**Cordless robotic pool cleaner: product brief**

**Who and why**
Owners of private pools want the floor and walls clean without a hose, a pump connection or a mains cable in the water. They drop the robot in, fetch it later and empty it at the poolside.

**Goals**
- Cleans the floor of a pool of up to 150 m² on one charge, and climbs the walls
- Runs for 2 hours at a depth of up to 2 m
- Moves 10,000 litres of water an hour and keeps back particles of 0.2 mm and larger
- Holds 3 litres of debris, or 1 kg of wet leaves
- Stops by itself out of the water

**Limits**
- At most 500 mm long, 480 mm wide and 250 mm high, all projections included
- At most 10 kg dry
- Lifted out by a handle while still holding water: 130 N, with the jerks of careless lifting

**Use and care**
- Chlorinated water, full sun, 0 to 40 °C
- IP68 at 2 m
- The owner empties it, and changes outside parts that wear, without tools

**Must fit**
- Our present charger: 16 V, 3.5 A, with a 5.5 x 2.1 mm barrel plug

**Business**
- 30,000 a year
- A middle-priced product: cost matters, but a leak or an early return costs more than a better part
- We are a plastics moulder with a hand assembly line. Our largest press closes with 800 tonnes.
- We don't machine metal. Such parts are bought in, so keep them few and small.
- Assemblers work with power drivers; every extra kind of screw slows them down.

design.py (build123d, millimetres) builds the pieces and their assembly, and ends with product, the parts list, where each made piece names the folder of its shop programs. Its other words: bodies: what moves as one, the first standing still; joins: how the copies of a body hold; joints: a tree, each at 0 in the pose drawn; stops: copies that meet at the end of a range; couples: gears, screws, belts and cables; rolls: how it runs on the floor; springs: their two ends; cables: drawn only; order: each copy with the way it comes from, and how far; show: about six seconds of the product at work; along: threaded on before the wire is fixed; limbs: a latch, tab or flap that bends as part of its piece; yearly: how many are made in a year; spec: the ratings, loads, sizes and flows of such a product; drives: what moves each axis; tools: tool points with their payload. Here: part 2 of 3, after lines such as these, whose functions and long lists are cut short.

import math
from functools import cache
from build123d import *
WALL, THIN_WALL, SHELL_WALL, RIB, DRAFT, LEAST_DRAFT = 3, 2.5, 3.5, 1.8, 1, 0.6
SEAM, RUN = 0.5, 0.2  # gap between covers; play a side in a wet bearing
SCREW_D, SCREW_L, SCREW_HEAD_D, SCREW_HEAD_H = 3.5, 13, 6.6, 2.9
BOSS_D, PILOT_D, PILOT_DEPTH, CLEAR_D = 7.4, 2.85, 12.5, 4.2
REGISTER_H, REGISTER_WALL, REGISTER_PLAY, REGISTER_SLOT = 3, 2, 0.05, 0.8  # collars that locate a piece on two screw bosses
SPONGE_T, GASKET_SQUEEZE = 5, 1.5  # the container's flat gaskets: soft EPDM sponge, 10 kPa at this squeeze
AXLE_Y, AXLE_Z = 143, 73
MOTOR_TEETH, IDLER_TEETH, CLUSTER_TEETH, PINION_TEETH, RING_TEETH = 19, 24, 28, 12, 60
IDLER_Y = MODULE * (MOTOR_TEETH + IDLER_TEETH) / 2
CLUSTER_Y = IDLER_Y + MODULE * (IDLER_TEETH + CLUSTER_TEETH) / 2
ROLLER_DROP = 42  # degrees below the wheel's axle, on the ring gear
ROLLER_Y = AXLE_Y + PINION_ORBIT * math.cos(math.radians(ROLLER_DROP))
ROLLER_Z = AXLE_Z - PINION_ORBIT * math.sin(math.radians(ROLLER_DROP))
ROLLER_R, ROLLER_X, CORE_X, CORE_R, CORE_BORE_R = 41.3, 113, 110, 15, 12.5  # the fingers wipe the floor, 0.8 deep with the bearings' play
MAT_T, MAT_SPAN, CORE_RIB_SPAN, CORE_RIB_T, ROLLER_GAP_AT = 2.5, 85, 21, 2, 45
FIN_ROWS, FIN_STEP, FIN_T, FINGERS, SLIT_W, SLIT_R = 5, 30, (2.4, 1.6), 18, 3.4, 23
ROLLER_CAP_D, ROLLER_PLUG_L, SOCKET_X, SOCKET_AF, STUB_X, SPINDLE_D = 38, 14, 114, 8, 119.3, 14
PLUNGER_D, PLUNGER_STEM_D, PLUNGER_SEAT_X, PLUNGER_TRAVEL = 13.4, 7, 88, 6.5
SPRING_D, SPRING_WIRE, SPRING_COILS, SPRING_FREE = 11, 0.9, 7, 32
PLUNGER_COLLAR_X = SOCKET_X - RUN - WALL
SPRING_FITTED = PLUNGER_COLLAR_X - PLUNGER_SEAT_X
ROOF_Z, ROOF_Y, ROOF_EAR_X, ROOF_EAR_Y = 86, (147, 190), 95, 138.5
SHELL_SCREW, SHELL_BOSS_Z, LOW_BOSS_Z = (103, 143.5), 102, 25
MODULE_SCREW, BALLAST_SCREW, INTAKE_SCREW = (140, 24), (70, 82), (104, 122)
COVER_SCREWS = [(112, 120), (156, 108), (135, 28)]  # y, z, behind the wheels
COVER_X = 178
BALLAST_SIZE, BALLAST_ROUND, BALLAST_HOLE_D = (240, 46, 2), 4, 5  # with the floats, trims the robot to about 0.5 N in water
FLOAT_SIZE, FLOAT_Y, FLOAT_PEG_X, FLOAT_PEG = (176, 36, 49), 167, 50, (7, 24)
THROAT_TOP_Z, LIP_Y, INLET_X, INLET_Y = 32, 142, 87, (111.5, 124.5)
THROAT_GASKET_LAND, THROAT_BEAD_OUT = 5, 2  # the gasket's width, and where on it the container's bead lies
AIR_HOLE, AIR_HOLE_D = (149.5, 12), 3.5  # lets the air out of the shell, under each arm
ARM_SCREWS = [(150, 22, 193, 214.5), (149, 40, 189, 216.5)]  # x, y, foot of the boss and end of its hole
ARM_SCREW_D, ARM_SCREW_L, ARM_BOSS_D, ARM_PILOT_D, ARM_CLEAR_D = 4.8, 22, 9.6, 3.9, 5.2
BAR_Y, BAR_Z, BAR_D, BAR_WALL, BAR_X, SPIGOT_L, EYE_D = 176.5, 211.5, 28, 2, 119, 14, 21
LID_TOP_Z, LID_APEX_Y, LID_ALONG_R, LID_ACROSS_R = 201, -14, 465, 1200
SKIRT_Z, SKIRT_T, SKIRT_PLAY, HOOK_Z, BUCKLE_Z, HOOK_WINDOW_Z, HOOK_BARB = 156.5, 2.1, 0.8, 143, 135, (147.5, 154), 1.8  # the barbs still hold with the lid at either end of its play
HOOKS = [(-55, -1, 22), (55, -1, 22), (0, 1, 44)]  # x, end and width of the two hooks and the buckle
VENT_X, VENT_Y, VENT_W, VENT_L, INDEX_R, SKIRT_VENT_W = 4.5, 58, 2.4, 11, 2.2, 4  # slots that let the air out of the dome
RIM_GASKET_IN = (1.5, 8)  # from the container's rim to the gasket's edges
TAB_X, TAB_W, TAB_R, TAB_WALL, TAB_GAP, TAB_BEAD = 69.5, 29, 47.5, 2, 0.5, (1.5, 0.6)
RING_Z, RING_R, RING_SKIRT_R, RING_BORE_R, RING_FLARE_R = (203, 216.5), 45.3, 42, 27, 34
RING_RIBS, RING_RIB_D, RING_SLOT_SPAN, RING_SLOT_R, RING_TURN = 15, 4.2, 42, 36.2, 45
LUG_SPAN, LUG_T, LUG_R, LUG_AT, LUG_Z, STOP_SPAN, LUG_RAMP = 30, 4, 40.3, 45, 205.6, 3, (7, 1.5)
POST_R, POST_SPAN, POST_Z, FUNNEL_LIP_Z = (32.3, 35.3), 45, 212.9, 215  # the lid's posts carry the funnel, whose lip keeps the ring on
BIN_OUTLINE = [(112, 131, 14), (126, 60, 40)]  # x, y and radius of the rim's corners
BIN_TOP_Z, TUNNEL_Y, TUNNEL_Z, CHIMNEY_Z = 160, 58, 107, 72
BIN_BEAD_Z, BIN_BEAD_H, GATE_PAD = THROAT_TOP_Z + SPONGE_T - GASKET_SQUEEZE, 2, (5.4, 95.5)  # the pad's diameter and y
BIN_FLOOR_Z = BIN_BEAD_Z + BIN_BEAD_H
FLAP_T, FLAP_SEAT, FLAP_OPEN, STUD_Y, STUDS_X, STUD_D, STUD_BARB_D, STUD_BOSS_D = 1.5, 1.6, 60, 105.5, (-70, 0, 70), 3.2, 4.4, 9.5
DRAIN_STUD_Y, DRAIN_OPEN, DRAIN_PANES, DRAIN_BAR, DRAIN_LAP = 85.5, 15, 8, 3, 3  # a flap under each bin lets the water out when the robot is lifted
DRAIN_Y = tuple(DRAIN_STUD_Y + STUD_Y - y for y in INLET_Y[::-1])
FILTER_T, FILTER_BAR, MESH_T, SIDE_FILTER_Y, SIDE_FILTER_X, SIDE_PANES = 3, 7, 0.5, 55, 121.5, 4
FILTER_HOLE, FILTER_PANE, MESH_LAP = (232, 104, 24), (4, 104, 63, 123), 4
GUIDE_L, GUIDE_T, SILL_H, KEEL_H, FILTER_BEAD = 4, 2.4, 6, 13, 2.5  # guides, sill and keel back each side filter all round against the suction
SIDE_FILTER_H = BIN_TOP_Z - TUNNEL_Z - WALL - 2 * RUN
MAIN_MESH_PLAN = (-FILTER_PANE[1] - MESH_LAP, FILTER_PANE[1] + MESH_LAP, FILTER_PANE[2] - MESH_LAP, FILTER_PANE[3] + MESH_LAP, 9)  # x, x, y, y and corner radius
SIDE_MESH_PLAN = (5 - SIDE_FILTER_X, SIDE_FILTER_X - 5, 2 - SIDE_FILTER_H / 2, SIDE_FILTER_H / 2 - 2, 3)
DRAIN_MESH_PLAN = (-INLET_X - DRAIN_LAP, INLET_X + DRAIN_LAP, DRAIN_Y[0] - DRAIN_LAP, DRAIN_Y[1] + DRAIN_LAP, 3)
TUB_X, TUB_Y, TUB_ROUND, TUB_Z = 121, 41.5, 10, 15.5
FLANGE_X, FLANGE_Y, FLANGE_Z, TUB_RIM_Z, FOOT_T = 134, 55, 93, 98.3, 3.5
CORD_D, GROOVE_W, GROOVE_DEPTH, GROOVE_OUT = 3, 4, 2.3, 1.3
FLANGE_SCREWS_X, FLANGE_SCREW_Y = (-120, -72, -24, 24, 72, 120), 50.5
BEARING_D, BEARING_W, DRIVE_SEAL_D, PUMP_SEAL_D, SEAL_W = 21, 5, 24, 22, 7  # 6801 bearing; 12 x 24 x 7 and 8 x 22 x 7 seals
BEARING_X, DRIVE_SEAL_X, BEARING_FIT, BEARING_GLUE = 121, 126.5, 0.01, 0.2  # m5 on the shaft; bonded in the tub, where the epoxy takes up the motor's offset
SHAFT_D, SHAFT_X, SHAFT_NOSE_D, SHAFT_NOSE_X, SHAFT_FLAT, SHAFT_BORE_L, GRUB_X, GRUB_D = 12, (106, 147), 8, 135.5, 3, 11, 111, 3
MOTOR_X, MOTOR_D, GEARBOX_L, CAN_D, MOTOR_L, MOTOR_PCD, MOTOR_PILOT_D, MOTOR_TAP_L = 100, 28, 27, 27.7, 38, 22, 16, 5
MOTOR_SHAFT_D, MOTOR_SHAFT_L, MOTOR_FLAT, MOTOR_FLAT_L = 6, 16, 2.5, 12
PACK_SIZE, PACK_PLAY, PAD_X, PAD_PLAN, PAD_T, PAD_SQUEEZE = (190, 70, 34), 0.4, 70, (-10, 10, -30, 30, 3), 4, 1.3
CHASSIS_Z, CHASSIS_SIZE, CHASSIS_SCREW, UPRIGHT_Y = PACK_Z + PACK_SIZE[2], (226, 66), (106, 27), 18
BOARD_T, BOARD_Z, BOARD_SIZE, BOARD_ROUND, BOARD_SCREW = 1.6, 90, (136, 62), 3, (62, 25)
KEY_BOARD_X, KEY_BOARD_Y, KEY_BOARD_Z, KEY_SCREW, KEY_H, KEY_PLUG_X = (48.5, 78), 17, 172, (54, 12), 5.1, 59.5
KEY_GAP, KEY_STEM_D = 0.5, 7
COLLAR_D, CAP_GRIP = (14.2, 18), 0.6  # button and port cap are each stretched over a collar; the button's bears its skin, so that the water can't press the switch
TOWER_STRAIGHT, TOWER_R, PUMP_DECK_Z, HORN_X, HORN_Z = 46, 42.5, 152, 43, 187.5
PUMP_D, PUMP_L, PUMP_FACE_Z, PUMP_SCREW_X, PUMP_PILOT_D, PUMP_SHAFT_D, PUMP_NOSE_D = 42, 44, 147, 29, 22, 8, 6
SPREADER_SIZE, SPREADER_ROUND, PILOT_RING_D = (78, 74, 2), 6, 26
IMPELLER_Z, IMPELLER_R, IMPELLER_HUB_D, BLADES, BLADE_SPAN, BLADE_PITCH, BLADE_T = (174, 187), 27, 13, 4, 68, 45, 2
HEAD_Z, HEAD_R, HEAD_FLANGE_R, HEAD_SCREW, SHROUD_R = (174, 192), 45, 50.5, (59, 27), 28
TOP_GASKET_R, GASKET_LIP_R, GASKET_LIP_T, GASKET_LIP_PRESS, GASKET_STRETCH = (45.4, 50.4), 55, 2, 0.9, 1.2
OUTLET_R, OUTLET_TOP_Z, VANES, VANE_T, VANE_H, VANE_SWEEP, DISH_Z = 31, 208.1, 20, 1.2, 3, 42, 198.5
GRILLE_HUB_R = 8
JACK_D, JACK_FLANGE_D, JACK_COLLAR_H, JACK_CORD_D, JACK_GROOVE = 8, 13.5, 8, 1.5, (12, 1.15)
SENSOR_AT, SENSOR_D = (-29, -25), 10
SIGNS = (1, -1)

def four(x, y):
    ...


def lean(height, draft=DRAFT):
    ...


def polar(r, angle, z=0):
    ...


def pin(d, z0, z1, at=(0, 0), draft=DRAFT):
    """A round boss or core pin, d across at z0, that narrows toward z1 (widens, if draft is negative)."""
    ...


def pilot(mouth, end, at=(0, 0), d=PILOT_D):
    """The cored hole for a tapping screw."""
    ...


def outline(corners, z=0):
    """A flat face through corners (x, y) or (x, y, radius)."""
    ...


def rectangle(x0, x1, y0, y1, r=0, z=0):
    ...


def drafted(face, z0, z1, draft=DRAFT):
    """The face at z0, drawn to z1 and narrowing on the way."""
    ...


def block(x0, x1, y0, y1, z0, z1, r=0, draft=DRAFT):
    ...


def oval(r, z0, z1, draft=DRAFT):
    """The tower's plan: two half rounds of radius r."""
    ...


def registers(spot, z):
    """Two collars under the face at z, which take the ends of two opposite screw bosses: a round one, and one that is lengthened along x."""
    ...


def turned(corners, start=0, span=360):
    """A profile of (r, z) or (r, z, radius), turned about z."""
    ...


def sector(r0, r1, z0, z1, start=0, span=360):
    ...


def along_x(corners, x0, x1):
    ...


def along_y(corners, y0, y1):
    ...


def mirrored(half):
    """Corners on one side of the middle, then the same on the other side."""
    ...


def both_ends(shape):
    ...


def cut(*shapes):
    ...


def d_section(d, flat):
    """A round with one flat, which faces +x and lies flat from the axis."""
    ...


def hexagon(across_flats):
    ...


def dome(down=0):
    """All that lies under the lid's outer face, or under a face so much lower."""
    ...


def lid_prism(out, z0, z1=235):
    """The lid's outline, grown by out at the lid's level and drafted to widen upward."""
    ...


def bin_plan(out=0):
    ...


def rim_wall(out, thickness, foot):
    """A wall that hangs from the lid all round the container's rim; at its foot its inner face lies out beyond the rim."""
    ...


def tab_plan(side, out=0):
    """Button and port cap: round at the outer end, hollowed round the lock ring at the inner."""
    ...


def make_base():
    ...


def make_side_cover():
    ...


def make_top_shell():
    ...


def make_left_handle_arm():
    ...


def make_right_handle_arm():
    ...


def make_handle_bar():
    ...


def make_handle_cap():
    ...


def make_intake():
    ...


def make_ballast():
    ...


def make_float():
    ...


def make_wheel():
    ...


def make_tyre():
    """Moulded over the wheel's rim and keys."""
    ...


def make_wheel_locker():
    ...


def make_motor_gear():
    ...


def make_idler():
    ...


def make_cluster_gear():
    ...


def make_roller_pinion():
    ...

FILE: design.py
# Rollers

def core_section():
    """A tube with two T ribs, which hold the edges of the brush mats."""
    inner, stem = CORE_R + MAT_T + 0.1, THIN_WALL
    with BuildSketch() as section:
        Circle(inner + CORE_RIB_T)
        Circle(inner, mode=Mode.SUBTRACT)
        with PolarLocations(0, 2, 90):
            Polygon((0, 0), tuple(polar(200, CORE_RIB_SPAN - 90))[:2], tuple(polar(200, 90 - CORE_RIB_SPAN))[:2], align=None, mode=Mode.SUBTRACT)
        Rectangle(2 * inner + 1, stem)
        Circle(CORE_R)
        Circle(CORE_BORE_R, mode=Mode.SUBTRACT)
    return section.face()


def make_roller_core():
    with BuildPart() as core:
        extrude(core_section(), CORE_X, both=True)
    return core.part


def fin(staggered):
    """One row of fingers, standing out along +x."""
    pitch, corners = 2 * CORE_X / FINGERS, [(CORE_R + 1, -CORE_X), (CORE_R + MAT_T + 3, -CORE_X), (SLIT_R, -ROLLER_X), (ROLLER_R, -ROLLER_X, 1.5)]
    for z in [(k + 1 - staggered / 2) * pitch - CORE_X for k in range(FINGERS - 1 + staggered)]:
        corners += [(ROLLER_R, z - SLIT_W / 2, 1.5), (SLIT_R, z - SLIT_W / 3), (SLIT_R, z + SLIT_W / 3), (ROLLER_R, z + SLIT_W / 2, 1.5)]
    corners += [(x, -z, *r) for x, z, *r in corners[3::-1]]
    taper = outline([(CORE_R, -FIN_T[0] / 2), (ROLLER_R + 1, -FIN_T[1] / 2), (ROLLER_R + 1, FIN_T[1] / 2), (CORE_R, FIN_T[0] / 2)])
    return along_y(corners, -FIN_T[0], FIN_T[0]) & drafted(taper, -ROLLER_X - 1, ROLLER_X + 1, 0)


def make_brush_mat():
    rows = fin(0), fin(1)
    with BuildPart() as mat:
        add(sector(CORE_R, CORE_R + MAT_T, -CORE_X, CORE_X, -MAT_SPAN, 2 * MAT_SPAN))
        add([rows[k % 2].rotate(Axis.Z, (k - (FIN_ROWS - 1) / 2) * FIN_STEP) for k in range(FIN_ROWS)])
    return mat.part


def roller_cap():
    """Flange and plug, which both ends of the roller have."""
    plug, end = CORE_BORE_R - 0.05, CORE_X - ROLLER_PLUG_L
    return turned([(0, ROLLER_X), (ROLLER_CAP_D / 2, ROLLER_X, 1), (ROLLER_CAP_D / 2, CORE_X), (plug, CORE_X), (plug - lean(ROLLER_PLUG_L, LEAST_DRAFT), end + 0.6),
                   (plug - 0.7, end), (plug - 2, end), (plug - 2.3, CORE_X), (0, CORE_X)])


def make_roller_drive_end():
    with BuildPart() as cap:
        add([roller_cap(), drafted(hexagon(SOCKET_AF), ROLLER_X, STUB_X, LEAST_DRAFT)])
        chamfer(cap.edges().group_by(Axis.Z)[-1], 0.5)
        cut(pin(SOCKET_AF - 4.4, CORE_X - 1, STUB_X - 2))
        cut(*[pin(AIR_HOLE_D, CORE_X - 1, ROLLER_X + 1, (0, s * 0.6 * CORE_BORE_R), 0) for s in SIGNS])  # flood the core
    return cap.part


def make_roller_sprung_end():
    bore = PLUNGER_D + 4 * RUN
    with BuildPart() as cap:
        add([roller_cap(), pin(bore + 3.8, CORE_X + 1, PLUNGER_SEAT_X - THIN_WALL, draft=LEAST_DRAFT)])
        cut(pin(bore, ROLLER_X + 1, PLUNGER_COLLAR_X - PLUNGER_TRAVEL, draft=LEAST_DRAFT))  # its floor stops the plunger
        cut(pin(SPRING_D + 1.2, ROLLER_X + 1, PLUNGER_SEAT_X, draft=LEAST_DRAFT), pin(PLUNGER_STEM_D + 2 * RUN, PLUNGER_SEAT_X + 1, PLUNGER_SEAT_X - 4, draft=0))
    return cap.part


def make_plunger():
    tail, face, stem, tip = PLUNGER_SEAT_X - THIN_WALL, SOCKET_X - RUN, PLUNGER_STEM_D / 2, SOCKET_AF / 2 - 0.1
    with BuildPart() as plunger:
        add(turned([(0, tail), (stem - 0.1, tail), (stem + 0.18, PLUNGER_COLLAR_X), (PLUNGER_D / 2, PLUNGER_COLLAR_X), (PLUNGER_D / 2, face), (tip, face), (tip - 0.1, STUB_X, 1), (0, STUB_X)]))
        cut(pilot(tail, tail + PILOT_DEPTH + 1), pin(PILOT_D + 1.1, STUB_X + 1, tail + PILOT_DEPTH, draft=LEAST_DRAFT))
    return plunger.part


def make_plunger_spring():
    with BuildPart() as spring:
        add(sector(SPRING_D / 2 - SPRING_WIRE, SPRING_D / 2, 0, SPRING_FITTED))
    return spring.part


# Debris container, filters, lid and lock ring

def tunnel(out=0):
    """The saddle in the container that straddles the drive module."""
    return along_x(mirrored([(TUNNEL_Y + out + lean(TUNNEL_Z - 20), 20), (TUNNEL_Y + out, TUNNEL_Z + out, 2 + out)]), -140, 140)


def bin_room(wall):
    return drafted(bin_plan(lean(1) - wall), BIN_TOP_Z + 1, BIN_FLOOR_Z + wall) - tunnel(wall)


def make_container():
    floor, roof, end = BIN_FLOOR_Z + WALL, TUNNEL_Z + WALL, BIN_OUTLINE[0][1]
    within, back, pitch = drafted(bin_plan(-1), BIN_TOP_Z, BIN_FLOOR_Z + 0.5), SIDE_FILTER_Y - 0.1, (2 * INLET_X + DRAIN_BAR) / DRAIN_PANES
    chimney = block(-INLET_X - 2.9, INLET_X + 2.9, INLET_Y[0] - 2.9, end + 5, floor - 1, CHIMNEY_Z, 4, LEAST_DRAFT) & within
    inlet = block(-INLET_X - 0.4, INLET_X + 0.4, INLET_Y[0] - 0.4, INLET_Y[1] + 0.5, CHIMNEY_Z + 1, BIN_BEAD_Z - 1, 2, LEAST_DRAFT)
    guides = [block(SIDE_FILTER_X - GUIDE_L, SIDE_FILTER_X + 8, s * y, s * (y + GUIDE_T), TUNNEL_Z + 1, BIN_TOP_Z, 0, LEAST_DRAFT) & within
              for s in SIGNS for y in (back - GUIDE_T, SIDE_FILTER_Y + FILTER_T + 0.1)]
    sill = block(-SIDE_FILTER_X, SIDE_FILTER_X, back - GUIDE_T, back, TUNNEL_Z + 1, roof + SILL_H, 0, LEAST_DRAFT)
    drains = [block(x, x + pitch - DRAIN_BAR, *DRAIN_Y, floor + 1, BIN_FLOOR_Z - 1, 2, 0) for x in [k * pitch - INLET_X for k in range(DRAIN_PANES)]]
    outer, inner = (rectangle(*throat_gasket_plan(THROAT_BEAD_OUT + s * RIB / 2)) for s in SIGNS)
    bead = drafted(outer, BIN_BEAD_Z, BIN_FLOOR_Z + 0.5, 0) - drafted(inner, BIN_BEAD_Z - 1, floor, 0)  # sinks into the throat gasket; set down, the container stands on it
    with BuildPart() as bin_:
        add(drafted(bin_plan(), BIN_TOP_Z, BIN_FLOOR_Z))
        cut(tunnel(), bin_room(WALL))
        add([p for feature in (chimney, sill, bead, *guides) for p in both_ends(feature)])
        add(pin(GATE_PAD[0], BIN_FLOOR_Z, BIN_BEAD_Z, (0, GATE_PAD[1])))
        with Locations([(x, s * STUD_Y) for x in STUDS_X for s in SIGNS]):  # a hollow boss for each stud of the intake flaps
            add(pin(STUD_BOSS_D, CHIMNEY_Z, floor - 1, draft=-LEAST_DRAFT))
            cut(pin(STUD_BARB_D + 1, CHIMNEY_Z - THIN_WALL, BIN_FLOOR_Z - 1, draft=-LEAST_DRAFT), pin(STUD_D, CHIMNEY_Z + 1, CHIMNEY_Z - WALL, draft=0))
        with Locations([(x, s * DRAIN_STUD_Y) for x in STUDS_X for s in SIGNS]):  # and a hole for each stud of the drain flaps
            cut(pin(STUD_BARB_D + 1, BIN_FLOOR_Z + THIN_WALL, floor + 1, draft=0), pin(STUD_D, BIN_FLOOR_Z - 1, floor, draft=0))
        cut(*[p for hole in (inlet, *drains) for p in both_ends(hole)], oval(HEAD_FLANGE_R + 0.8, roof + 1, TUNNEL_Z - 1, 0))
        for x, s, width in HOOKS:  # barbs for the lid
            z0, z1 = HOOK_WINDOW_Z
            barb = end + SKIRT_PLAY + lean(SKIRT_Z - z0, LEAST_DRAFT) + HOOK_BARB
            add(along_x([(s * (end - 1), z0 + 0.1), (s * barb, z0 + 0.1), (s * barb, z0 + 1), (s * (end - 0.3), z1 - 0.5), (s * (end - 1), z1 - 0.5)], x - width / 2 + 5, x + width / 2 - 5))
    return bin_.part


def make_flap():
    """A non-return flap, which seats all round an inlet or a drain and is buttoned into the container by three studs."""
    neck, barb = STUD_D / 2, STUD_BARB_D / 2
    with BuildPart() as flap:
        extrude(rectangle(-INLET_X - THIN_WALL, INLET_X + THIN_WALL, -STUD_BOSS_D / 2, INLET_Y[1] + FLAP_SEAT - STUD_Y, 2), FLAP_T)
        with Locations([(x, 0) for x in STUDS_X]):
            add(turned([(0, 0), (neck, 0), (neck, -THIN_WALL), (barb, -THIN_WALL - 0.1), (barb, -THIN_WALL - 0.6), (neck - 0.4, -THIN_WALL - 3), (0, -THIN_WALL - 3)]))
    return flap.part


def make_drain_mesh():
    with BuildPart() as mesh:
        extrude(rectangle(*DRAIN_MESH_PLAN), MESH_T)
    return mesh.part


def throat_gasket_plan(out):
    return -INLET_X - out, INLET_X + out, INLET_Y[0] - out, INLET_Y[1] + out, 3 + out / 4


def make_throat_gasket():
    with BuildPart() as ring:
        with BuildSketch():
            add(rectangle(*throat_gasket_plan(THROAT_GASKET_LAND)))
            add(rectangle(*throat_gasket_plan(0)), mode=Mode.SUBTRACT)
        extrude(amount=SPONGE_T)
    return ring.part


def make_rim_gasket():
    with BuildPart() as ring:
        with BuildSketch():
            add(bin_plan(-RIM_GASKET_IN[0]))
            add(bin_plan(-RIM_GASKET_IN[1]), mode=Mode.SUBTRACT)
        extrude(amount=SPONGE_T)
    return ring.part


def make_main_filter():
    """The lid clamps its edge all round; a keel under each inner bar stiffens it, and backs the side filter, which leans on its drafted guides."""
    (w, d, r), (x0, x1, y0, y1) = FILTER_HOLE, FILTER_PANE
    reach, back = SIDE_FILTER_X - GUIDE_L - RUN, SIDE_FILTER_Y - 0.1 - lean(SIDE_FILTER_H, LEAST_DRAFT)
    with BuildPart() as frame:
        with BuildSketch():
            add(bin_plan())
            RectangleRounded(w, d, r, mode=Mode.SUBTRACT)
            with Locations(four((x0 + x1) / 2, (y0 + y1) / 2)):
                RectangleRounded(x1 - x0, y1 - y0, 5, mode=Mode.SUBTRACT)
        extrude(amount=FILTER_T)
        with BuildSketch(Plane.XY.offset(FILTER_T)):  # bead round the middle, and a rib on each cross bar
            RectangleRounded(w + 2 * RIB, d + 2 * RIB, r + RIB)
            Rectangle(RIB, 2 * y1 - 1)
            RectangleRounded(w, d, r, mode=Mode.SUBTRACT)
        extrude(amount=FILTER_BEAD)
        add(both_ends(block(-reach, reach, d / 2, back, 0, -KEEL_H, 0, LEAST_DRAFT)))
    return frame.part


def make_main_mesh():
    with BuildPart() as mesh:
        extrude(rectangle(*MAIN_MESH_PLAN), MESH_T)
    return mesh.part


def make_side_filter():
    pitch = 2 * (SIDE_FILTER_X - FILTER_BAR) / SIDE_PANES
    with BuildPart() as frame:
        with BuildSketch():
            RectangleRounded(2 * SIDE_FILTER_X, SIDE_FILTER_H, 1.5)
            with GridLocations(pitch, 0, SIDE_PANES, 1):
                RectangleRounded(pitch - 5, SIDE_FILTER_H - 2 * FILTER_BAR, 3, mode=Mode.SUBTRACT)
        extrude(amount=FILTER_T)
    return frame.part


def make_side_mesh():
    with BuildPart() as mesh:
        extrude(rectangle(*SIDE_MESH_PLAN), MESH_T)
    return mesh.part


LUGS = [LUG_AT - LUG_SPAN / 2 + 90 * k for k in range(4)]  # the leading edges of the ring's lugs, when it is locked


def drafted_sector(r0, r1, z0, z1, start, span):
    return drafted(sector(r0, r1, z0, z1, start, span).faces().sort_by(Axis.Z)[0], z0, z1, LEAST_DRAFT)


def lid_vents():
    with BuildSketch() as slots:
        with Locations(four(VENT_X, VENT_Y)):
            SlotOverall(VENT_L, VENT_W, rotation=90)
    return [drafted(slot, RING_Z[0], HORN_Z, LEAST_DRAFT) for slot in slots.faces()]


def make_lid():
    end, seat, rib_z = BIN_OUTLINE[0][1], RING_Z[0], HEAD_Z[0] + THIN_WALL + SPONGE_T - GASKET_SQUEEZE
    hooks = [block(x - w / 2, x + w / 2, s * (end - 5), s * (end + 8), SKIRT_Z + 1, HOOK_Z if x else BUCKLE_Z - 1, 0, 2) for x, s, w in HOOKS]
    notch = block(-160, 160, LID_APEX_Y - SKIRT_VENT_W / 2, LID_APEX_Y + SKIRT_VENT_W / 2, SKIRT_Z - 1, LID_TOP_Z + 1)  # lets the air out from behind the skirt
    skirt = rim_wall(SKIRT_PLAY, SKIRT_T, SKIRT_Z) & (block(-150, 150, -150, 150, SKIRT_Z, LID_TOP_Z, 0, 0).fuse(*hooks) - notch)
    gasket_r, presser_z = sum(TOP_GASKET_R) / 2, BIN_TOP_Z + FILTER_T + SPONGE_T - GASKET_SQUEEZE
    rib = oval(gasket_r + RIB / 2 + lean(LID_TOP_Z - rib_z, LEAST_DRAFT), LID_TOP_Z, rib_z, LEAST_DRAFT) - oval(gasket_r - RIB / 2, rib_z, LID_TOP_Z, LEAST_DRAFT)
    presser = rim_wall(-(sum(RIM_GASKET_IN) + RIB) / 2, RIB, presser_z) & block(-150, 150, -150, 150, presser_z, LID_TOP_Z, 0, 0)  # seals on the main filter and holds it down
    beads = [drafted(tab_plan(s, TAB_GAP + TAB_BEAD[0]), 190, 205, 0) for s in SIGNS]
    index = drafted(outline([(polar(INDEX_R, 90 + 120 * k).X, polar(INDEX_R, 90 + 120 * k).Y - VENT_Y) for k in range(3)]), 190, 205, 0)  # points to the ring's locked place
    posts = [drafted_sector(POST_R[0] - 0.2, POST_R[1] + 0.2, 195, POST_Z, at + LUG_SPAN + 2 * STOP_SPAN, POST_SPAN) for at in LUGS]
    stops = [drafted_sector(POST_R[1] - 1, LUG_R, 195, LUG_Z, at + LUG_SPAN + RING_TURN, STOP_SPAN + 1) for at in LUGS]
    with BuildPart() as lid:
        add(dome() & lid_prism(0, 140))
        cut(dome(SHELL_WALL))
        add([feature & dome(WALL / 2) for feature in (*skirt.solids(), rib, presser)])
        add([(feature & dome(-TAB_BEAD[1])) - dome(1) for feature in (*beads, index)])
        cut(*[block(x - w / 2 + 4.5, x + w / 2 - 4.5, s * (end - 2), s * (end + 6), *HOOK_WINDOW_Z, 0, 0) for x, s, w in HOOKS])
        add(turned([(RING_SKIRT_R - 0.2, 190), (RING_R + 0.2, 190), (RING_R - 0.1, seat, 1), (RING_SKIRT_R + 0.1, seat)]) - dome(WALL / 2))  # collar
        cut(pin(2 * OUTLET_R + 1.6, 190, seat, draft=0), *[sector(OUTLET_R, LUG_R + 1, 190, seat, at - 2 * STOP_SPAN, LUG_SPAN + 3 * STOP_SPAN) for at in LUGS])  # pass the outlet and its lugs
        add([feature - dome(WALL / 2) for feature in posts + stops])
        cut(*[drafted(tab_plan(s, TAB_GAP), 190, 205, 0) for s in SIGNS])
        cut(*lid_vents())
    return lid.part


def make_lock_ring():
    (low, top), slot, (run, rise) = RING_Z, RING_SLOT_SPAN, LUG_RAMP
    bore, ledge, under = RING_FLARE_R + RUN, FUNNEL_LIP_Z - RUN, POST_Z + 0.3
    rib = Solid.make_cone(RING_RIB_D / 2, RING_RIB_D / 2 - 0.4, top - low - 2.5).moved(Pos(RING_R + 0.2, 0, low))
    ramp = along_x([(-0.1, LUG_Z - rise), (run, LUG_Z), (run, LUG_Z + 1), (-0.1, LUG_Z + 1)], RING_FLARE_R, RING_R)  # draws the lid down onto the gasket
    with BuildPart() as ring:
        with BuildSketch(Plane.XZ):
            with BuildLine():
                Polyline((bore, ledge), (RING_SLOT_R + 0.1, ledge), (RING_SLOT_R + 0.1, top - 0.7), (RING_SKIRT_R + 0.2, top - 0.7), (RING_SKIRT_R + 0.7, top), (RING_R - 1.8, top))
                RadiusArc((RING_R - 1.8, top), (RING_R - 0.3, top - 1.4), 1.5)
                Polyline((RING_R - 0.3, top - 1.4), (RING_R, low), (RING_SKIRT_R + 0.2, low), (RING_SKIRT_R, under), (bore, under), (bore, ledge))
            make_face()
        revolve(axis=Axis.Z)
        with PolarLocations(0, RING_RIBS):
            add(rib.fillet(1.5, rib.edges().group_by(Axis.Z)[-1]))
        cut(*[turned([(RING_FLARE_R, low - 1), (RING_SKIRT_R + 0.25, low - 1), (RING_SKIRT_R + 0.4, top + 1), (RING_FLARE_R, top + 1)], at + (LUG_SPAN - slot) / 2, slot) for at in LUGS])
        add([sector(RING_SLOT_R + 0.2, RING_SKIRT_R + 1, low, LUG_Z, at, LUG_SPAN) - ramp.rotate(Axis.Z, at) for at in LUGS])
    return ring.part


def make_outlet_funnel():
    top, low, spigot = RING_Z[1], OUTLET_TOP_Z + 0.5, POST_R[0] - 0.05
    with BuildPart() as funnel:
        with BuildSketch(Plane.XZ):
            with BuildLine():
                RadiusArc((RING_BORE_R, low), (RING_FLARE_R, top), 8.5)
                Polyline((RING_FLARE_R, top), (RING_SLOT_R - 0.7, top), (RING_SLOT_R - 0.2, top - 0.7), (RING_SLOT_R - 0.2, FUNNEL_LIP_Z), (RING_FLARE_R, FUNNEL_LIP_Z), (RING_FLARE_R, POST_Z),
                         (spigot, POST_Z), (spigot, POST_Z - 1), (RING_BORE_R + THIN_WALL, low + 1), (RING_BORE_R + THIN_WALL, low), (RING_BORE_R, low))
            make_face()
        revolve(axis=Axis.Z)
    return funnel.part


# Drive module

def tub_plan(out):
    return rectangle(-TUB_X - out, TUB_X + out, -TUB_Y - out, TUB_Y + out, TUB_ROUND + out)


def flange_plan():
    return rectangle(-FLANGE_X, FLANGE_X, -FLANGE_Y, FLANGE_Y, 8)


FLANGE_SCREWS = [(x, s * FLANGE_SCREW_Y) for x in FLANGE_SCREWS_X for s in SIGNS]
PUMP_SCREWS = [(s * PUMP_SCREW_X, 0) for s in SIGNS]


def on_drive(shape):
    return Plane.YZ * Pos(0, AXLE_Z) * shape


def shaft_seat():
    """The stepped bore in the tub's left end, for bearing and seal."""
    end, seat = DRIVE_SEAL_X + SEAL_W, BEARING_D / 2 + BEARING_GLUE
    return on_drive(turned([(0, TUB_X - 5), (9.4, TUB_X - 5), (9.4, BEARING_X), (seat, BEARING_X), (seat, DRIVE_SEAL_X), (DRIVE_SEAL_D / 2, DRIVE_SEAL_X),
                            (DRIVE_SEAL_D / 2, end), (DRIVE_SEAL_D / 2 + 1, end + 1), (0, end + 1)]))


def make_module_tub():
    floor, groove_z = TUB_Z + WALL, TUB_RIM_Z - GROOVE_DEPTH
    with BuildPart() as tub:
        add([drafted(tub_plan(0), FLANGE_Z, TUB_Z), drafted(flange_plan(), FLANGE_Z, groove_z, 0), drafted(tub_plan(GROOVE_OUT + GROOVE_W / 2 + 2), groove_z, TUB_RIM_Z, 0)])
        add([pin(BOSS_D, TUB_RIM_Z, TUB_RIM_Z - PILOT_DEPTH, at) for at in FLANGE_SCREWS])
        add(both_ends(on_drive(pin(DRIVE_SEAL_D + 6, TUB_X - 2, DRIVE_SEAL_X + SEAL_W + 0.5))))
        for x, y in four(*MODULE_SCREW):  # feet
            add(block(math.copysign(TUB_X - 2.5, x), x + math.copysign(6.5, x), y - 7, y + 7, LOW_BOSS_Z, LOW_BOSS_Z + FOOT_T, 0, 0))
        add(registers(MODULE_SCREW, LOW_BOSS_Z))  # set the motor gears between their idlers
        cut(drafted(tub_plan(lean(TUB_RIM_Z + 1 - FLANGE_Z) - WALL), TUB_RIM_Z + 1, floor))
        cut(drafted(tub_plan(GROOVE_OUT + GROOVE_W / 2), groove_z, TUB_RIM_Z + 1, 0) - drafted(tub_plan(GROOVE_OUT - GROOVE_W / 2), groove_z, TUB_RIM_Z + 1, 0))
        add([pin(BOSS_D, CHASSIS_Z, floor - 1, at, -DRAFT) for at in four(*CHASSIS_SCREW)])
        add([block(math.copysign(PACK_SIZE[0] / 2 + PACK_PLAY, x), x - math.copysign(3, x), y - 1.1, y + 1.1, floor - 1, floor + 20) for x, y in four(*CHASSIS_SCREW)])  # locate the pack
        add([block(x - 1, x + 1, math.copysign(PACK_SIZE[1] / 2 + PACK_PLAY, y), math.copysign(TUB_Y - 2, y), floor - 1, floor + 20, 0, LEAST_DRAFT) for x, y in four(*BOARD_SCREW)])
        cut(*[pilot(CHASSIS_Z, CHASSIS_Z - PILOT_DEPTH, at) for at in four(*CHASSIS_SCREW)])
        cut(*[pin(BOSS_D - 2.8, TUB_Z - 1, CHASSIS_Z - PILOT_DEPTH - THIN_WALL, at) for at in four(*CHASSIS_SCREW)])
        cut(*both_ends(shaft_seat()), *[pilot(TUB_RIM_Z, TUB_RIM_Z - PILOT_DEPTH - 1, at) for at in FLANGE_SCREWS])
        cut(*[pin(CLEAR_D + 0.4, LOW_BOSS_Z - 1, LOW_BOSS_Z + 5, at, 0) for at in four(*MODULE_SCREW)])
    return tub.part

def tower(inside):
    """The dry tower with a horn at each end, or the room inside it."""
    z0 = TUB_RIM_Z + WALL
    low = z0 - 8 if inside else z0
    inlet = along_y(mirrored([(HORN_X - 0.7 + inside, PUMP_DECK_Z - inside, 2 + inside), (HORN_X + inside, HORN_Z + 5)]), -60, 60)
    return oval(TOWER_R - inside + lean(z0 - low), low, HORN_Z - inside) - inlet


def make_module_cover():
    top, deck = TUB_RIM_Z + WALL, PUMP_DECK_Z
    key_screws, key_z = [(-KEY_SCREW[0], s * KEY_SCREW[1]) for s in SIGNS], KEY_BOARD_Z + BOARD_T
    with BuildPart() as cover:
        add([drafted(flange_plan(), TUB_RIM_Z, top, 0), tower(0)])
        add(drafted(tub_plan(-WALL - 0.2), TUB_RIM_Z, TUB_RIM_Z - 2.5, 0) - drafted(tub_plan(-WALL - 2.2), TUB_RIM_Z, TUB_RIM_Z - 3, 0))  # register in the tub
        add(both_ends(block(FLANGE_X - 2 - THIN_WALL, FLANGE_X - 2, -FLANGE_SCREW_Y, FLANGE_SCREW_Y, top - 1, top + 12)))  # hold the ends down on the O-ring
        cut(tower(WALL))
        add([pin(PUMP_SEAL_D + 6, deck - 1, deck + SEAL_W + 0.5), *[pin(BOSS_D + 0.6, deck - 1, PUMP_FACE_Z + 13.5, at) for at in PUMP_SCREWS]])
        add(sector(PUMP_PILOT_D / 2 + 0.1, PILOT_RING_D / 2, PUMP_FACE_Z + 0.3, deck - 2))
        cut(turned([(0, deck - 5), (PUMP_SHAFT_D / 2 + 1, deck - 5), (PUMP_SHAFT_D / 2 + 1, deck), (PUMP_SEAL_D / 2, deck), (PUMP_SEAL_D / 2, deck + SEAL_W), (PUMP_SEAL_D / 2 + 1, deck + SEAL_W + 1), (0, deck + SEAL_W + 1)]))
        cut(*[pilot(deck - WALL, PUMP_FACE_Z + 11.3, at) for at in PUMP_SCREWS], pin(SENSOR_D + 0.2, deck - 4, deck + 1, SENSOR_AT, 0))
        add([pin(BOSS_D + 0.4, HORN_Z - 1, HORN_Z - PILOT_DEPTH - 2, at) for at in four(*HEAD_SCREW)] + [pin(BOSS_D, key_z, HORN_Z - 1, at, -DRAFT) for at in key_screws])
        cut(*[pilot(HORN_Z, HORN_Z - PILOT_DEPTH + 0.5, at) for at in four(*HEAD_SCREW)], *[pilot(key_z, HORN_Z - 1.8, at) for at in key_screws])
        add([pin(COLLAR_D[1], HORN_Z - 1, HORN_Z + JACK_COLLAR_H, (TAB_X, 0), LEAST_DRAFT), pin(COLLAR_D[1], HORN_Z - 1, LID_TOP_Z, (-TAB_X, 0), LEAST_DRAFT) & dome(TAB_WALL + 0.3)])
        cut(pin(COLLAR_D[0], HORN_Z + JACK_COLLAR_H + 1, HORN_Z, (TAB_X, 0)), pin(JACK_D + 0.2, HORN_Z - 4, HORN_Z + 1, (TAB_X, 0), 0))
        cut(pin(JACK_GROOVE[0], HORN_Z - JACK_GROOVE[1], HORN_Z + 1, (TAB_X, 0), 0), pin(COLLAR_D[0], LID_TOP_Z, HORN_Z - 4, (-TAB_X, 0), -LEAST_DRAFT))
        cut(*[pin(CLEAR_D, TUB_RIM_Z - 1, top + 1, at, 0) for at in FLANGE_SCREWS])
    return cover.part


def spreader_holes():
    """Diameter and place of each hole; the sensor's is there four times, so that the plate fits either way round."""
    return [(PILOT_RING_D + 0.6, (0, 0)), *[(CLEAR_D, at) for at in PUMP_SCREWS], *[(SENSOR_D + 1, at) for at in four(*SENSOR_AT)]]


def make_heat_spreader():
    """Lies in thermal paste between the pump motor's face and the deck."""
    with BuildPart() as plate:
        with BuildSketch():
            RectangleRounded(*SPREADER_SIZE[:2], SPREADER_ROUND)
            for d, at in spreader_holes():
                with Locations(at):
                    Circle(d / 2, mode=Mode.SUBTRACT)
        extrude(amount=SPREADER_SIZE[2])
    return plate.part


MOTOR_SCREWS = [tuple(polar(MOTOR_PCD / 2, 45 + 90 * k))[:2] for k in range(4)]


def motor_holes():
    """The holes in the left upright, for the motor's pilot and screws."""
    return [on_drive(pin(d, MOTOR_X, MOTOR_X + 4, at, 0)) for d, at in [(MOTOR_PILOT_D + 2 * REGISTER_PLAY, (0, 0)), *[(3.4, at) for at in MOTOR_SCREWS]]]


def make_chassis():
    (w, d), top = CHASSIS_SIZE, CHASSIS_Z + THIN_WALL
    crown = AXLE_Z + MOTOR_D / 2 + 2
    upright = along_x(mirrored([(UPRIGHT_Y + 0.6, top - 1), (UPRIGHT_Y, crown, 8)]), MOTOR_X, MOTOR_X + WALL)
    relief = along_y([(MOTOR_X - 1, top), (MOTOR_X + 0.1, top), (MOTOR_X + 0.1 + lean(crown - top, LEAST_DRAFT), crown + 1), (MOTOR_X - 1, crown + 1)], -30, 30)
    upright -= relief - [block(MOTOR_X - 2, MOTOR_X + 2, y - 1.2, y + 1.2, top - 1, crown + 2, 0, 0) for _, y in MOTOR_SCREWS[1:3]]  # two lands seat the motor
    gussets = [block(MOTOR_X - 20, MOTOR_X + 1, s * (UPRIGHT_Y - 2.2), s * UPRIGHT_Y, top - 1, AXLE_Z + 5, 0, LEAST_DRAFT)
               & along_y([(MOTOR_X - 20, top - 1), (MOTOR_X + 2, top - 1), (MOTOR_X + 2, AXLE_Z + 7)], -30, 30) for s in SIGNS]
    with BuildPart() as chassis:
        add([block(-w / 2, w / 2, -d / 2, d / 2, CHASSIS_Z, top, 5, 0), *both_ends(block(-MOTOR_X, MOTOR_X, d / 2 - RIB - 0.2, d / 2, top, top + 8))])
        add([p for feature in (upright, *gussets) for p in both_ends(feature)] + [pin(BOSS_D, BOARD_Z, top - 1, at, -DRAFT) for at in four(*BOARD_SCREW)])
        add(registers(CHASSIS_SCREW, CHASSIS_Z))  # line the motors up with the tub's bearings
        cut(*[h for hole in motor_holes() for h in both_ends(hole)])
        cut(*[pilot(BOARD_Z, BOARD_Z - PILOT_DEPTH, at) for at in four(*BOARD_SCREW)])
        cut(*[pin(BOSS_D - 2.8, CHASSIS_Z - 1, BOARD_Z - PILOT_DEPTH - 2, at) for at in four(*BOARD_SCREW)])
        cut(*[pin(CLEAR_D, CHASSIS_Z - 1, top + 1, at, 0) for at in four(*CHASSIS_SCREW)])
        cut(*[block(-24, 24, s * 16, s * 28, CHASSIS_Z - 1, top + 1, 4, 0) for s in SIGNS])  # for the pack's leads
    return chassis.part


def make_drive_shaft():
    (x0, x1), r, nose, bore = SHAFT_X, (SHAFT_D + BEARING_FIT) / 2, SHAFT_NOSE_D / 2, MOTOR_SHAFT_D / 2
    with BuildPart() as shaft:
        add(turned([(0, x0 + SHAFT_BORE_L + 3), (bore - 0.1, x0 + SHAFT_BORE_L + 1.3), (bore - 0.1, x0 + SHAFT_BORE_L), (bore, x0 + SHAFT_BORE_L), (bore, x0), (r - 0.5, x0), (r, x0 + 1),
                    (r, SHAFT_NOSE_X - 1.5), (r - 0.75, SHAFT_NOSE_X), (nose, SHAFT_NOSE_X), (nose, x1 - 0.5), (nose - 0.5, x1), (0, x1)]))
        cut(block(SHAFT_FLAT, r, -r, r, SHAFT_NOSE_X + 1, x1 + 1, 0, 0), Solid.make_cylinder(GRUB_D / 2, r + 1, Plane((0, 0, GRUB_X), z_dir=(1, 0, 0))))
    return shaft.part


def make_pack_pad():
    with BuildPart() as pad:
        extrude(rectangle(*PAD_PLAN), PAD_T)
    return pad.part


def make_main_board():
    with BuildPart() as board:
        with BuildSketch():
            RectangleRounded(*BOARD_SIZE, BOARD_ROUND)
            with Locations(four(*BOARD_SCREW)):
                Circle(CLEAR_D / 2, mode=Mode.SUBTRACT)
        extrude(amount=BOARD_T)
    return board.part


def make_button_board():
    with BuildPart() as board:
        with BuildSketch():
            add(rectangle(-KEY_BOARD_X[1], -KEY_BOARD_X[0], -KEY_BOARD_Y, KEY_BOARD_Y, BOARD_ROUND))
            with Locations([(-KEY_SCREW[0], s * KEY_SCREW[1]) for s in SIGNS]):
                Circle(CLEAR_D / 2, mode=Mode.SUBTRACT)
        extrude(amount=BOARD_T)
    return board.part


# Pump

def blade():
    """A helical blade about +x; turned anticlockwise, it drives the water up."""
    middle, r0, r1, half, sections = sum(IMPELLER_Z) / 2, IMPELLER_HUB_D / 2 - 1, IMPELLER_R, BLADE_T / 2, []
    for k in range(7):
        angle = BLADE_SPAN * (k / 6 - 0.5)
        z = middle - BLADE_PITCH * angle / 360
        sections.append(Wire.make_polygon([polar(r0, angle, z - half), polar(r1, angle, z - half), polar(r1, angle, z + half), polar(r0, angle, z + half)]))
    return Solid.make_loft(sections)


def make_impeller():
    (z0, z1), r = IMPELLER_Z, IMPELLER_HUB_D / 2
    with BuildPart() as impeller:
        add(turned([(0, z0), (r - 0.1, z0), (r, (z0 + z1) / 2), (r - 0.1, z1), (0, z1)]))
        with PolarLocations(0, BLADES):
            add(blade())
        cut(drafted(d_section(PUMP_NOSE_D + 0.3, PUMP_NOSE_D / 2 - 0.35), z0 - 1, z1 + 1, LEAST_DRAFT))
    return impeller.part


HEAD_PLATE_Z = HORN_Z + TAB_WALL - 0.4  # squeezes the button's flange


def make_pump_head():
    z0, z1 = HEAD_Z
    with BuildPart() as head:
        add([oval(HEAD_R + 0.3, z0, z1), oval(HEAD_FLANGE_R, z0, z0 + THIN_WALL, 0)])
        cut(oval(HEAD_R - THIN_WALL + 0.3, z0 - 1, HEAD_PLATE_Z))
        add([turned([(0, z0), (OUTLET_R, z0), (OUTLET_R + 0.3, z1 - 1), (0, z1 - 1)]), *[pin(SCREW_HEAD_D + 5, HORN_Z, z1 - 1, at, 0) for at in four(*HEAD_SCREW)]])
        cut(turned([(0, z0 - 1), (SHROUD_R + 2.5, z0 - 1), (SHROUD_R + 0.1, z0 + 1.5), (SHROUD_R - 0.1, z1 - 1.5), (SHROUD_R + 1.6, z1 - 1.5), (SHROUD_R + 1.6, z1 + 1), (0, z1 + 1)]))
        cut(*[pin(SCREW_HEAD_D + 1.4, z1 + 1, HORN_Z + THIN_WALL, at, 0) for at in four(*HEAD_SCREW)], *[pin(CLEAR_D, HORN_Z - 1, z1, at, 0) for at in four(*HEAD_SCREW)])
        cut(*[drafted(tab_plan(s, 0.3), HEAD_PLATE_Z - 1, z1 + 1, 0) for s in SIGNS])
    return head.part


def dish(down):
    """What lies under the grille's hollow face, or under a face so much lower."""
    top = OUTLET_TOP_Z - 0.5 - down
    with BuildPart() as body:
        with BuildSketch(Plane.XZ):
            with BuildLine():
                Line((0, DISH_Z - down), (GRILLE_HUB_R, DISH_Z - down))
                ThreePointArc((GRILLE_HUB_R, DISH_Z - down), (0.68 * SHROUD_R, DISH_Z + 3.3 - down), (SHROUD_R + 1, top))
                Polyline((SHROUD_R + 1, top), (SHROUD_R + 1, 180), (0, 180), (0, DISH_Z - down))
            make_face()
        revolve(axis=Axis.Z)
    return body.solid()


def make_outlet_grille():
    z0, top = HEAD_Z[1], OUTLET_TOP_Z
    with BuildSketch() as vane:
        with BuildLine():
            spine = ThreePointArc((GRILLE_HUB_R - 1, 0), polar(0.66 * SHROUD_R, -0.38 * VANE_SWEEP), polar(SHROUD_R + 0.4, -VANE_SWEEP))
        SlotArc(spine, VANE_T)
    with BuildPart() as grille:
        add(turned([(SHROUD_R - 0.1, z0 - 1.4), (SHROUD_R + 1.5, z0 - 1.4), (SHROUD_R + 1.5, z0), (OUTLET_R - 0.25, z0), (OUTLET_R, LUG_Z), (OUTLET_R, top), (SHROUD_R - 0.25, top), (SHROUD_R - 0.4, LUG_Z - 1.4)]))
        add(pin(2 * GRILLE_HUB_R, DISH_Z - VANE_H, DISH_Z, draft=0))
        with PolarLocations(0, VANES):
            add((drafted(vane.face(), 190, 210, 0) & dish(0)) - dish(VANE_H))
        add([drafted_sector(OUTLET_R - 0.8, LUG_R, LUG_Z, LUG_Z + LUG_T, at - STOP_SPAN, LUG_SPAN + STOP_SPAN) for at in LUGS])
        add([sector(OUTLET_R - 0.8, LUG_R, RING_Z[0], LUG_Z, at - STOP_SPAN, STOP_SPAN) for at in LUGS])  # stop the ring
    return grille.part


def tab(side, inside=0):
    """Button or port cap, flush with the lid, or the room inside it."""
    return drafted(tab_plan(side, -inside), HORN_Z - inside, LID_TOP_Z + 2, 0) & dome(0.2 + inside)


def sleeve(side):
    """What grips the cover's collar and seals on it."""
    bore = COLLAR_D[1] - 2 * CAP_GRIP
    return (pin(bore + 2 * THIN_WALL, HORN_Z, LID_TOP_Z, (side * TAB_X, 0), 0) - pin(bore, HORN_Z - 1, LID_TOP_Z + 1, (side * TAB_X, 0), 0)) & dome(1.2)


def make_button():
    with BuildPart() as button:
        add([tab(-1), drafted(tab_plan(-1, 3), HORN_Z, HORN_Z + TAB_WALL, 0)])
        cut(tab(-1, TAB_WALL))
        add(sleeve(-1))  # stays on and tight while the pump head is off
        add(pin(KEY_STEM_D, LID_TOP_Z - 3.5, KEY_BOARD_Z + BOARD_T + KEY_H + KEY_GAP, (-TAB_X, 0)))  # reaches down to the switch
        cut((pin(20, 190, 205, (-TAB_X, 0), 0) - pin(18, 190, 205, (-TAB_X, 0), 0)) - dome(0.6))
    return button.part


def make_port_cap():
    with BuildPart() as cap:
        add(tab(1))
        cut(tab(1, TAB_WALL))
        add(sleeve(1))
    return cap.part


def make_top_gasket():
    with BuildPart() as ring:
        add(oval(TOP_GASKET_R[1], 0, SPONGE_T, 0))
        cut(oval(TOP_GASKET_R[0], -1, SPONGE_T + 1, 0))
    return ring.part


GASKET_TOP = TUNNEL_Z - TUB_RIM_Z - WALL + GASKET_LIP_PRESS


def make_bottom_gasket():
    """A collar on the tower, whose lip reaches over the cover's screws to the container's saddle."""
    with BuildPart() as ring:
        add([oval(TOWER_R + WALL, 0, GASKET_TOP, 0), oval(GASKET_LIP_R, GASKET_TOP - GASKET_LIP_T, GASKET_TOP, 0)])
        cut(oval(TOWER_R - GASKET_STRETCH, -1, GASKET_TOP + 1, 0))
    return ring.part


# Bought parts

def pan_screw(d, length, head_d, head_h, tip):
    with BuildPart() as screw:
        add(turned([(0, -length), (tip[0], -length), (d / 2, tip[1] - length), (d / 2, 0), (head_d / 2, 0), (head_d / 2, head_h, 0.45 * head_h), (0, head_h)]))
        with PolarLocations(0, 2, 0, 180):  # cross recess
            cut(block(-0.28 * head_d, 0.28 * head_d, -0.4, 0.4, head_h + 1, 0.45 * head_h, 0, 0))
    return screw.part


def make_screw():
    return pan_screw(SCREW_D, SCREW_L, SCREW_HEAD_D, SCREW_HEAD_H, (0.35, 2.8))


def make_handle_screw():
    return pan_screw(ARM_SCREW_D, ARM_SCREW_L, 9.1, 4, (0.5, 3.8))


def make_motor_screw():
    return pan_screw(3, 6, 5.6, 2.4, (1.15, 0.36))


def make_set_screw():
    with BuildPart() as screw:
        add(turned([(0, -4), (1.15, -4), (GRUB_D / 2, -3.64), (GRUB_D / 2, 0), (0, 0)]))
        cut(drafted(hexagon(1.5), 1, -1.5, 0))
    return screw.part


def plain_ring(bore, outside, width):
    with BuildPart() as ring:
        add(sector(bore / 2, outside / 2, 0, width))
    return ring.part


def make_washer():
    return plain_ring(4.3, 9, 0.8)


def make_bearing_inner_ring():
    return plain_ring(SHAFT_D, 14.9, BEARING_W)


def make_bearing_outer_ring():
    return plain_ring(15, BEARING_D, BEARING_W)


def nut(d, across_flats, height, collar=0):
    with BuildPart() as body:
        extrude(hexagon(across_flats), height)
        if collar:
            add(pin(across_flats - 0.5, height, height + collar, draft=20))
        cut(pin(d, -1, height + collar + 1, draft=0))
    return body.part


def make_impeller_nut():
    return nut(5, 8, 4.7, 1.5)


def make_socket_nut():
    return nut(JACK_D, 13, 4)


def shaft_seal(d, outside):
    """A seal with two lips and grease between them; the sprung lip faces +z, toward the water."""
    r, h, w = d / 2, (outside - d) / 2, SEAL_W
    case = [(0.93, 0), (1, 0.1), (1, 0.9), (0.93, 1), (0.76, 1), (0.72, 0.95), (0.72, 0.28)]
    lip = [(0.3, 0.28), (0.25, 0.42), (0.3, 0.56), (0.36, 0.8), (0.3, 0.95), (0.23, 0.95), (0, 0.72), (0.17, 0.36), (0.16, 0.24), (0, 0.08), (0.03, 0.02), (0.2, 0.08), (0.22, 0)]
    with BuildPart() as seal:
        add(turned([(r + a * h, b * w) for a, b in case] + [(r + a * w, b * w) for a, b in lip]))
    return seal.part


def make_drive_seal():
    return shaft_seal(SHAFT_D, DRIVE_SEAL_D)


def make_pump_seal():
    return shaft_seal(PUMP_SHAFT_D, PUMP_SEAL_D)


def make_housing_o_ring():
    path = tub_plan(GROOVE_OUT).outer_wire()
    with BuildPart() as ring:
        with BuildSketch(Plane(path @ 0, z_dir=path % 0)):
            Circle(CORD_D / 2)
        sweep(path=path)
    return ring.part


def make_socket_o_ring():
    with BuildPart() as ring:
        Torus((JACK_D + JACK_CORD_D) / 2, JACK_CORD_D / 2)
    return ring.part


def make_drive_gearbox():
    with BuildPart() as box:
        with Locations((0, 0, -GEARBOX_L / 2)):
            Cylinder(MOTOR_D / 2, GEARBOX_L)
        chamfer(box.edges(), 0.4)
        with BuildSketch(Plane.XY.offset(-MOTOR_TAP_L - 1), Plane.XY.offset(2 - GEARBOX_L)):
            Circle(MOTOR_D / 2)
            Circle(MOTOR_D / 2 - 0.4, mode=Mode.SUBTRACT)
        extrude(amount=0.5, mode=Mode.SUBTRACT)  # joints of front cover, ring gear and motor flange
        with Locations((0, 0, 1)):
            Cylinder(MOTOR_PILOT_D / 2, 2)
        with Locations(MOTOR_SCREWS):
            Cylinder(1.5, 2 * MOTOR_TAP_L, mode=Mode.SUBTRACT)
        Cylinder(MOTOR_SHAFT_D / 2 + 0.1, 2 * MOTOR_TAP_L, mode=Mode.SUBTRACT)
    return box.part


def make_drive_motor():
    end = -GEARBOX_L - MOTOR_L
    with BuildPart() as motor:
        with Locations((0, 0, end + MOTOR_L / 2)):
            Cylinder(CAN_D / 2, MOTOR_L)
        fillet(motor.edges().group_by(Axis.Z)[0], CAN_D * 0.03)
        with Locations((0, 0, end + MOTOR_L * 0.45)):
            Cylinder(CAN_D / 2 + 0.08, MOTOR_L * 0.6)  # flux ring rolled round the can
        with Locations((0, 0, end - 1)):
            Cylinder(CAN_D * 0.16, 2)  # rear bearing
        with Locations([(s * CAN_D * 0.33, 0, end - 2.5) for s in SIGNS]):
            Box(0.5, CAN_D * 0.09, 7)  # terminals
    return motor.part


def make_drive_motor_shaft():
    with BuildPart() as shaft:
        add(pin(MOTOR_SHAFT_D, -MOTOR_TAP_L, MOTOR_SHAFT_L, draft=0))
        chamfer(shaft.edges().group_by(Axis.Z)[-1], 0.4)
        cut(block(MOTOR_FLAT, 5, -5, 5, MOTOR_SHAFT_L - MOTOR_FLAT_L, MOTOR_SHAFT_L + 1, 0, 0))
    return shaft.part


def make_pump_motor():
    with BuildPart() as motor:
        with BuildSketch(Plane.XY.offset(-WALL)):
            SlotCenterToCenter(2 * PUMP_SCREW_X, 13)
            with GridLocations(2 * PUMP_SCREW_X, 0, 2, 1):
                Circle(CLEAR_D / 2, mode=Mode.SUBTRACT)
        extrude(amount=WALL)
        add(turned([(0, -PUMP_L), (PUMP_D / 2, -PUMP_L, 2), (PUMP_D / 2, 0), (PUMP_PILOT_D / 2, 0), (PUMP_PILOT_D / 2, 1.8), (0, 1.8)]))
        cut(pin(PUMP_SHAFT_D + 0.2, 3, -PUMP_L + 4, draft=0))
    return motor.part


PUMP_SHOULDER, PUMP_THREAD = IMPELLER_Z[0] - PUMP_FACE_Z, (IMPELLER_Z[1] - PUMP_FACE_Z - 1, IMPELLER_Z[1] - PUMP_FACE_Z + 7)


def make_pump_shaft():
    with BuildPart() as shaft:
        add([pin(PUMP_SHAFT_D, 4 - PUMP_L, PUMP_SHOULDER, draft=0), pin(5, *PUMP_THREAD, draft=0)])
        add(drafted(d_section(PUMP_NOSE_D, PUMP_NOSE_D / 2 - 0.5), PUMP_SHOULDER, PUMP_THREAD[0], 0))
    return shaft.part


def make_battery_pack():
    with BuildPart() as pack:
        Box(*PACK_SIZE, align=(Align.CENTER, Align.CENTER, Align.MIN))
        fillet(pack.edges().filter_by(Axis.X), 4)
    return pack.part


def make_charging_socket():
    with BuildPart() as socket:
        add(turned([(0, -13), (3.25, -13), (3.25, -8), (JACK_D / 2, -8), (JACK_D / 2, 0), (JACK_FLANGE_D / 2, 0), (JACK_FLANGE_D / 2, 2), (2.85, 2), (2.85, -7), (1, -7), (1, 1), (0, 1)]))
    return socket.part


def make_water_sensor():
    with BuildPart() as sensor:
        add(turned([(0, -11), (SENSOR_D / 2, -11), (SENSOR_D / 2, 0), (7.5, 0), (7.5, 2), (4.5, 2), (0.3, 6.2), (0, 6.2)]))
    return sensor.part


def make_desiccant_bag():
    with BuildPart() as bag:
        Box(40, 26, 8, align=(Align.CENTER, Align.CENTER, Align.MIN))
        fillet(bag.edges(), 3)
    return bag.part


# Places. The right side is the left one turned half round, so that its rear corner lies in front.

HALVES = (Rot(0, 0, 0), Rot(0, 0, 180))
CORNERS = [(half, end) for half in HALVES for end in SIGNS]
CORNER_NAMES, SIDE_NAMES, ROLLER_NAMES = ("left rear", "left front", "right front", "right rear"), ("left", "right"), ("rear", "front")
UNDER = Rot(180, 0, 0)
MOTOR_TURN = 90  # the flats face up, toward the set screws' key


def axle(half, y, z=AXLE_Z, turn=0):
    return half * Plane.YZ.location * Pos(y, z) * Rot(0, 0, turn)


def train(end):
    """Where idler, cluster gear, wheel and roller pinion of one end stand when their teeth are in mesh."""
    toward = 90 - 90 * end
    idler = toward + 180 + (180 - (MOTOR_TURN - toward) * MOTOR_TEETH) / IDLER_TEETH
    cluster = toward + 180 + (180 - (idler - toward) * IDLER_TEETH) / CLUSTER_TEETH
    wheel = toward + 180 + (cluster - toward - 180) * PINION_TEETH / RING_TEETH
    seat = toward - end * ROLLER_DROP
    return idler, cluster, wheel, seat + (wheel - seat) * RING_TEETH / PINION_TEETH


MOTORS = [axle(half, 0, turn=MOTOR_TURN) for half in HALVES]
IDLERS = [axle(half, end * IDLER_Y, turn=train(end)[0]) for half, end in CORNERS]
CLUSTERS = [axle(half, end * CLUSTER_Y, turn=train(end)[1]) for half, end in CORNERS]
WHEELS = [axle(half, end * AXLE_Y, turn=train(end)[2]) for half, end in CORNERS]
PINIONS = [axle(half, end * ROLLER_Y, ROLLER_Z, train(end)[3]) for half, end in CORNERS]
ROLLERS = [axle(half, ROLLER_Y, ROLLER_Z, ROLLER_GAP_AT) for half in HALVES]
SIDE_FILTERS = [half * Pos(0, -SIDE_FILTER_Y, TUNNEL_Z + WALL + SIDE_FILTER_H / 2) * Rot(90, 0, 0) for half in HALVES]
WASHER_X = PLUNGER_SEAT_X - THIN_WALL - 0.8

SCREW_PLACES = {
    "chassis": [Pos(*at, CHASSIS_Z + THIN_WALL) for at in four(*CHASSIS_SCREW)],
    "board": [Pos(*at, BOARD_Z + BOARD_T) for at in four(*BOARD_SCREW)],
    "pump": [Pos(*at, PUMP_FACE_Z - WALL) * UNDER for at in PUMP_SCREWS],
    "button": [Pos(-KEY_SCREW[0], s * KEY_SCREW[1], KEY_BOARD_Z) * UNDER for s in SIGNS],
    "flange": [Pos(*at, TUB_RIM_Z + WALL) for at in FLANGE_SCREWS],
    "head": [Pos(*at, HORN_Z + THIN_WALL) for at in four(*HEAD_SCREW)],
    "ballast": [Pos(*at, LOW_BOSS_Z + BALLAST_SIZE[2]) for at in four(*BALLAST_SCREW)],
    "intake": [Pos(*at, LOW_BOSS_Z + WALL) for at in four(*INTAKE_SCREW)],
    "module": [Pos(*at, LOW_BOSS_Z + FOOT_T) for at in four(*MODULE_SCREW)],
    **{name: [axle(half, s * y, z) * Pos(0, 0, COVER_X) for y, z in COVER_SCREWS for s in SIGNS] for name, half in zip(SIDE_NAMES, HALVES)},
    "shell": [Pos(*at, SHELL_BOSS_Z + THIN_WALL) for at in four(*SHELL_SCREW)],
    "plunger": [place * UNDER * Pos(0, 0, WASHER_X) * UNDER for place in ROLLERS],
}

if __name__ == "__main__":
    def copies(piece, places):
        return [place * piece for place in places]

    assembly = Compound(children=[
        Pos() * make_base(),  # Base-1
        Pos() * make_top_shell(),  # Top shell-1
        *copies(make_side_cover(), [axle(half, 0, 0) for half in HALVES]),  # Side cover
        *copies(make_intake(), HALVES),  # Intake
        *copies(make_throat_gasket(), [half * Pos(0, 0, THROAT_TOP_Z) for half in HALVES]),  # Throat gasket
        *copies(make_ballast(), [half * Pos(0, BALLAST_SCREW[1], LOW_BOSS_Z) for half in HALVES]),  # Ballast plate
        *copies(make_float(), [half * Pos(0, FLOAT_Y, ROOF_Z + WALL) for half in HALVES]),  # Foam float
        Pos() * make_left_handle_arm(),  # Left handle arm-1
        Pos() * make_right_handle_arm(),  # Right handle arm-1
        axle(HALVES[0], BAR_Y, BAR_Z) * make_handle_bar(),  # Handle bar-1
        *copies(make_handle_cap(), [axle(half, s * BAR_Y, BAR_Z) for half, s in zip(HALVES, SIGNS)]),  # Handle cap
        *copies(make_handle_screw(), [Pos(s * x, y, z - THIN_WALL) * UNDER for x, y, z, _ in ARM_SCREWS for s in SIGNS]),  # Handle screw
        *copies(make_wheel(), WHEELS),  # Wheel
        *copies(make_tyre(), WHEELS),  # Tyre
        *copies(make_wheel_locker(), [axle(half, end * AXLE_Y) for half, end in CORNERS]),  # Wheel locker
        *copies(make_motor_gear(), MOTORS),  # Motor gear
        *copies(make_idler(), IDLERS),  # Idler gear
        *copies(make_cluster_gear(), CLUSTERS),  # Cluster gear
        *copies(make_roller_pinion(), PINIONS),  # Roller pinion
        *copies(make_roller_core(), ROLLERS),  # Roller core
        *copies(make_brush_mat(), [place * Rot(0, 0, s * 90) for place in ROLLERS for s in SIGNS]),  # Brush mat
        *copies(make_roller_drive_end(), PINIONS[::2]),  # Roller drive end
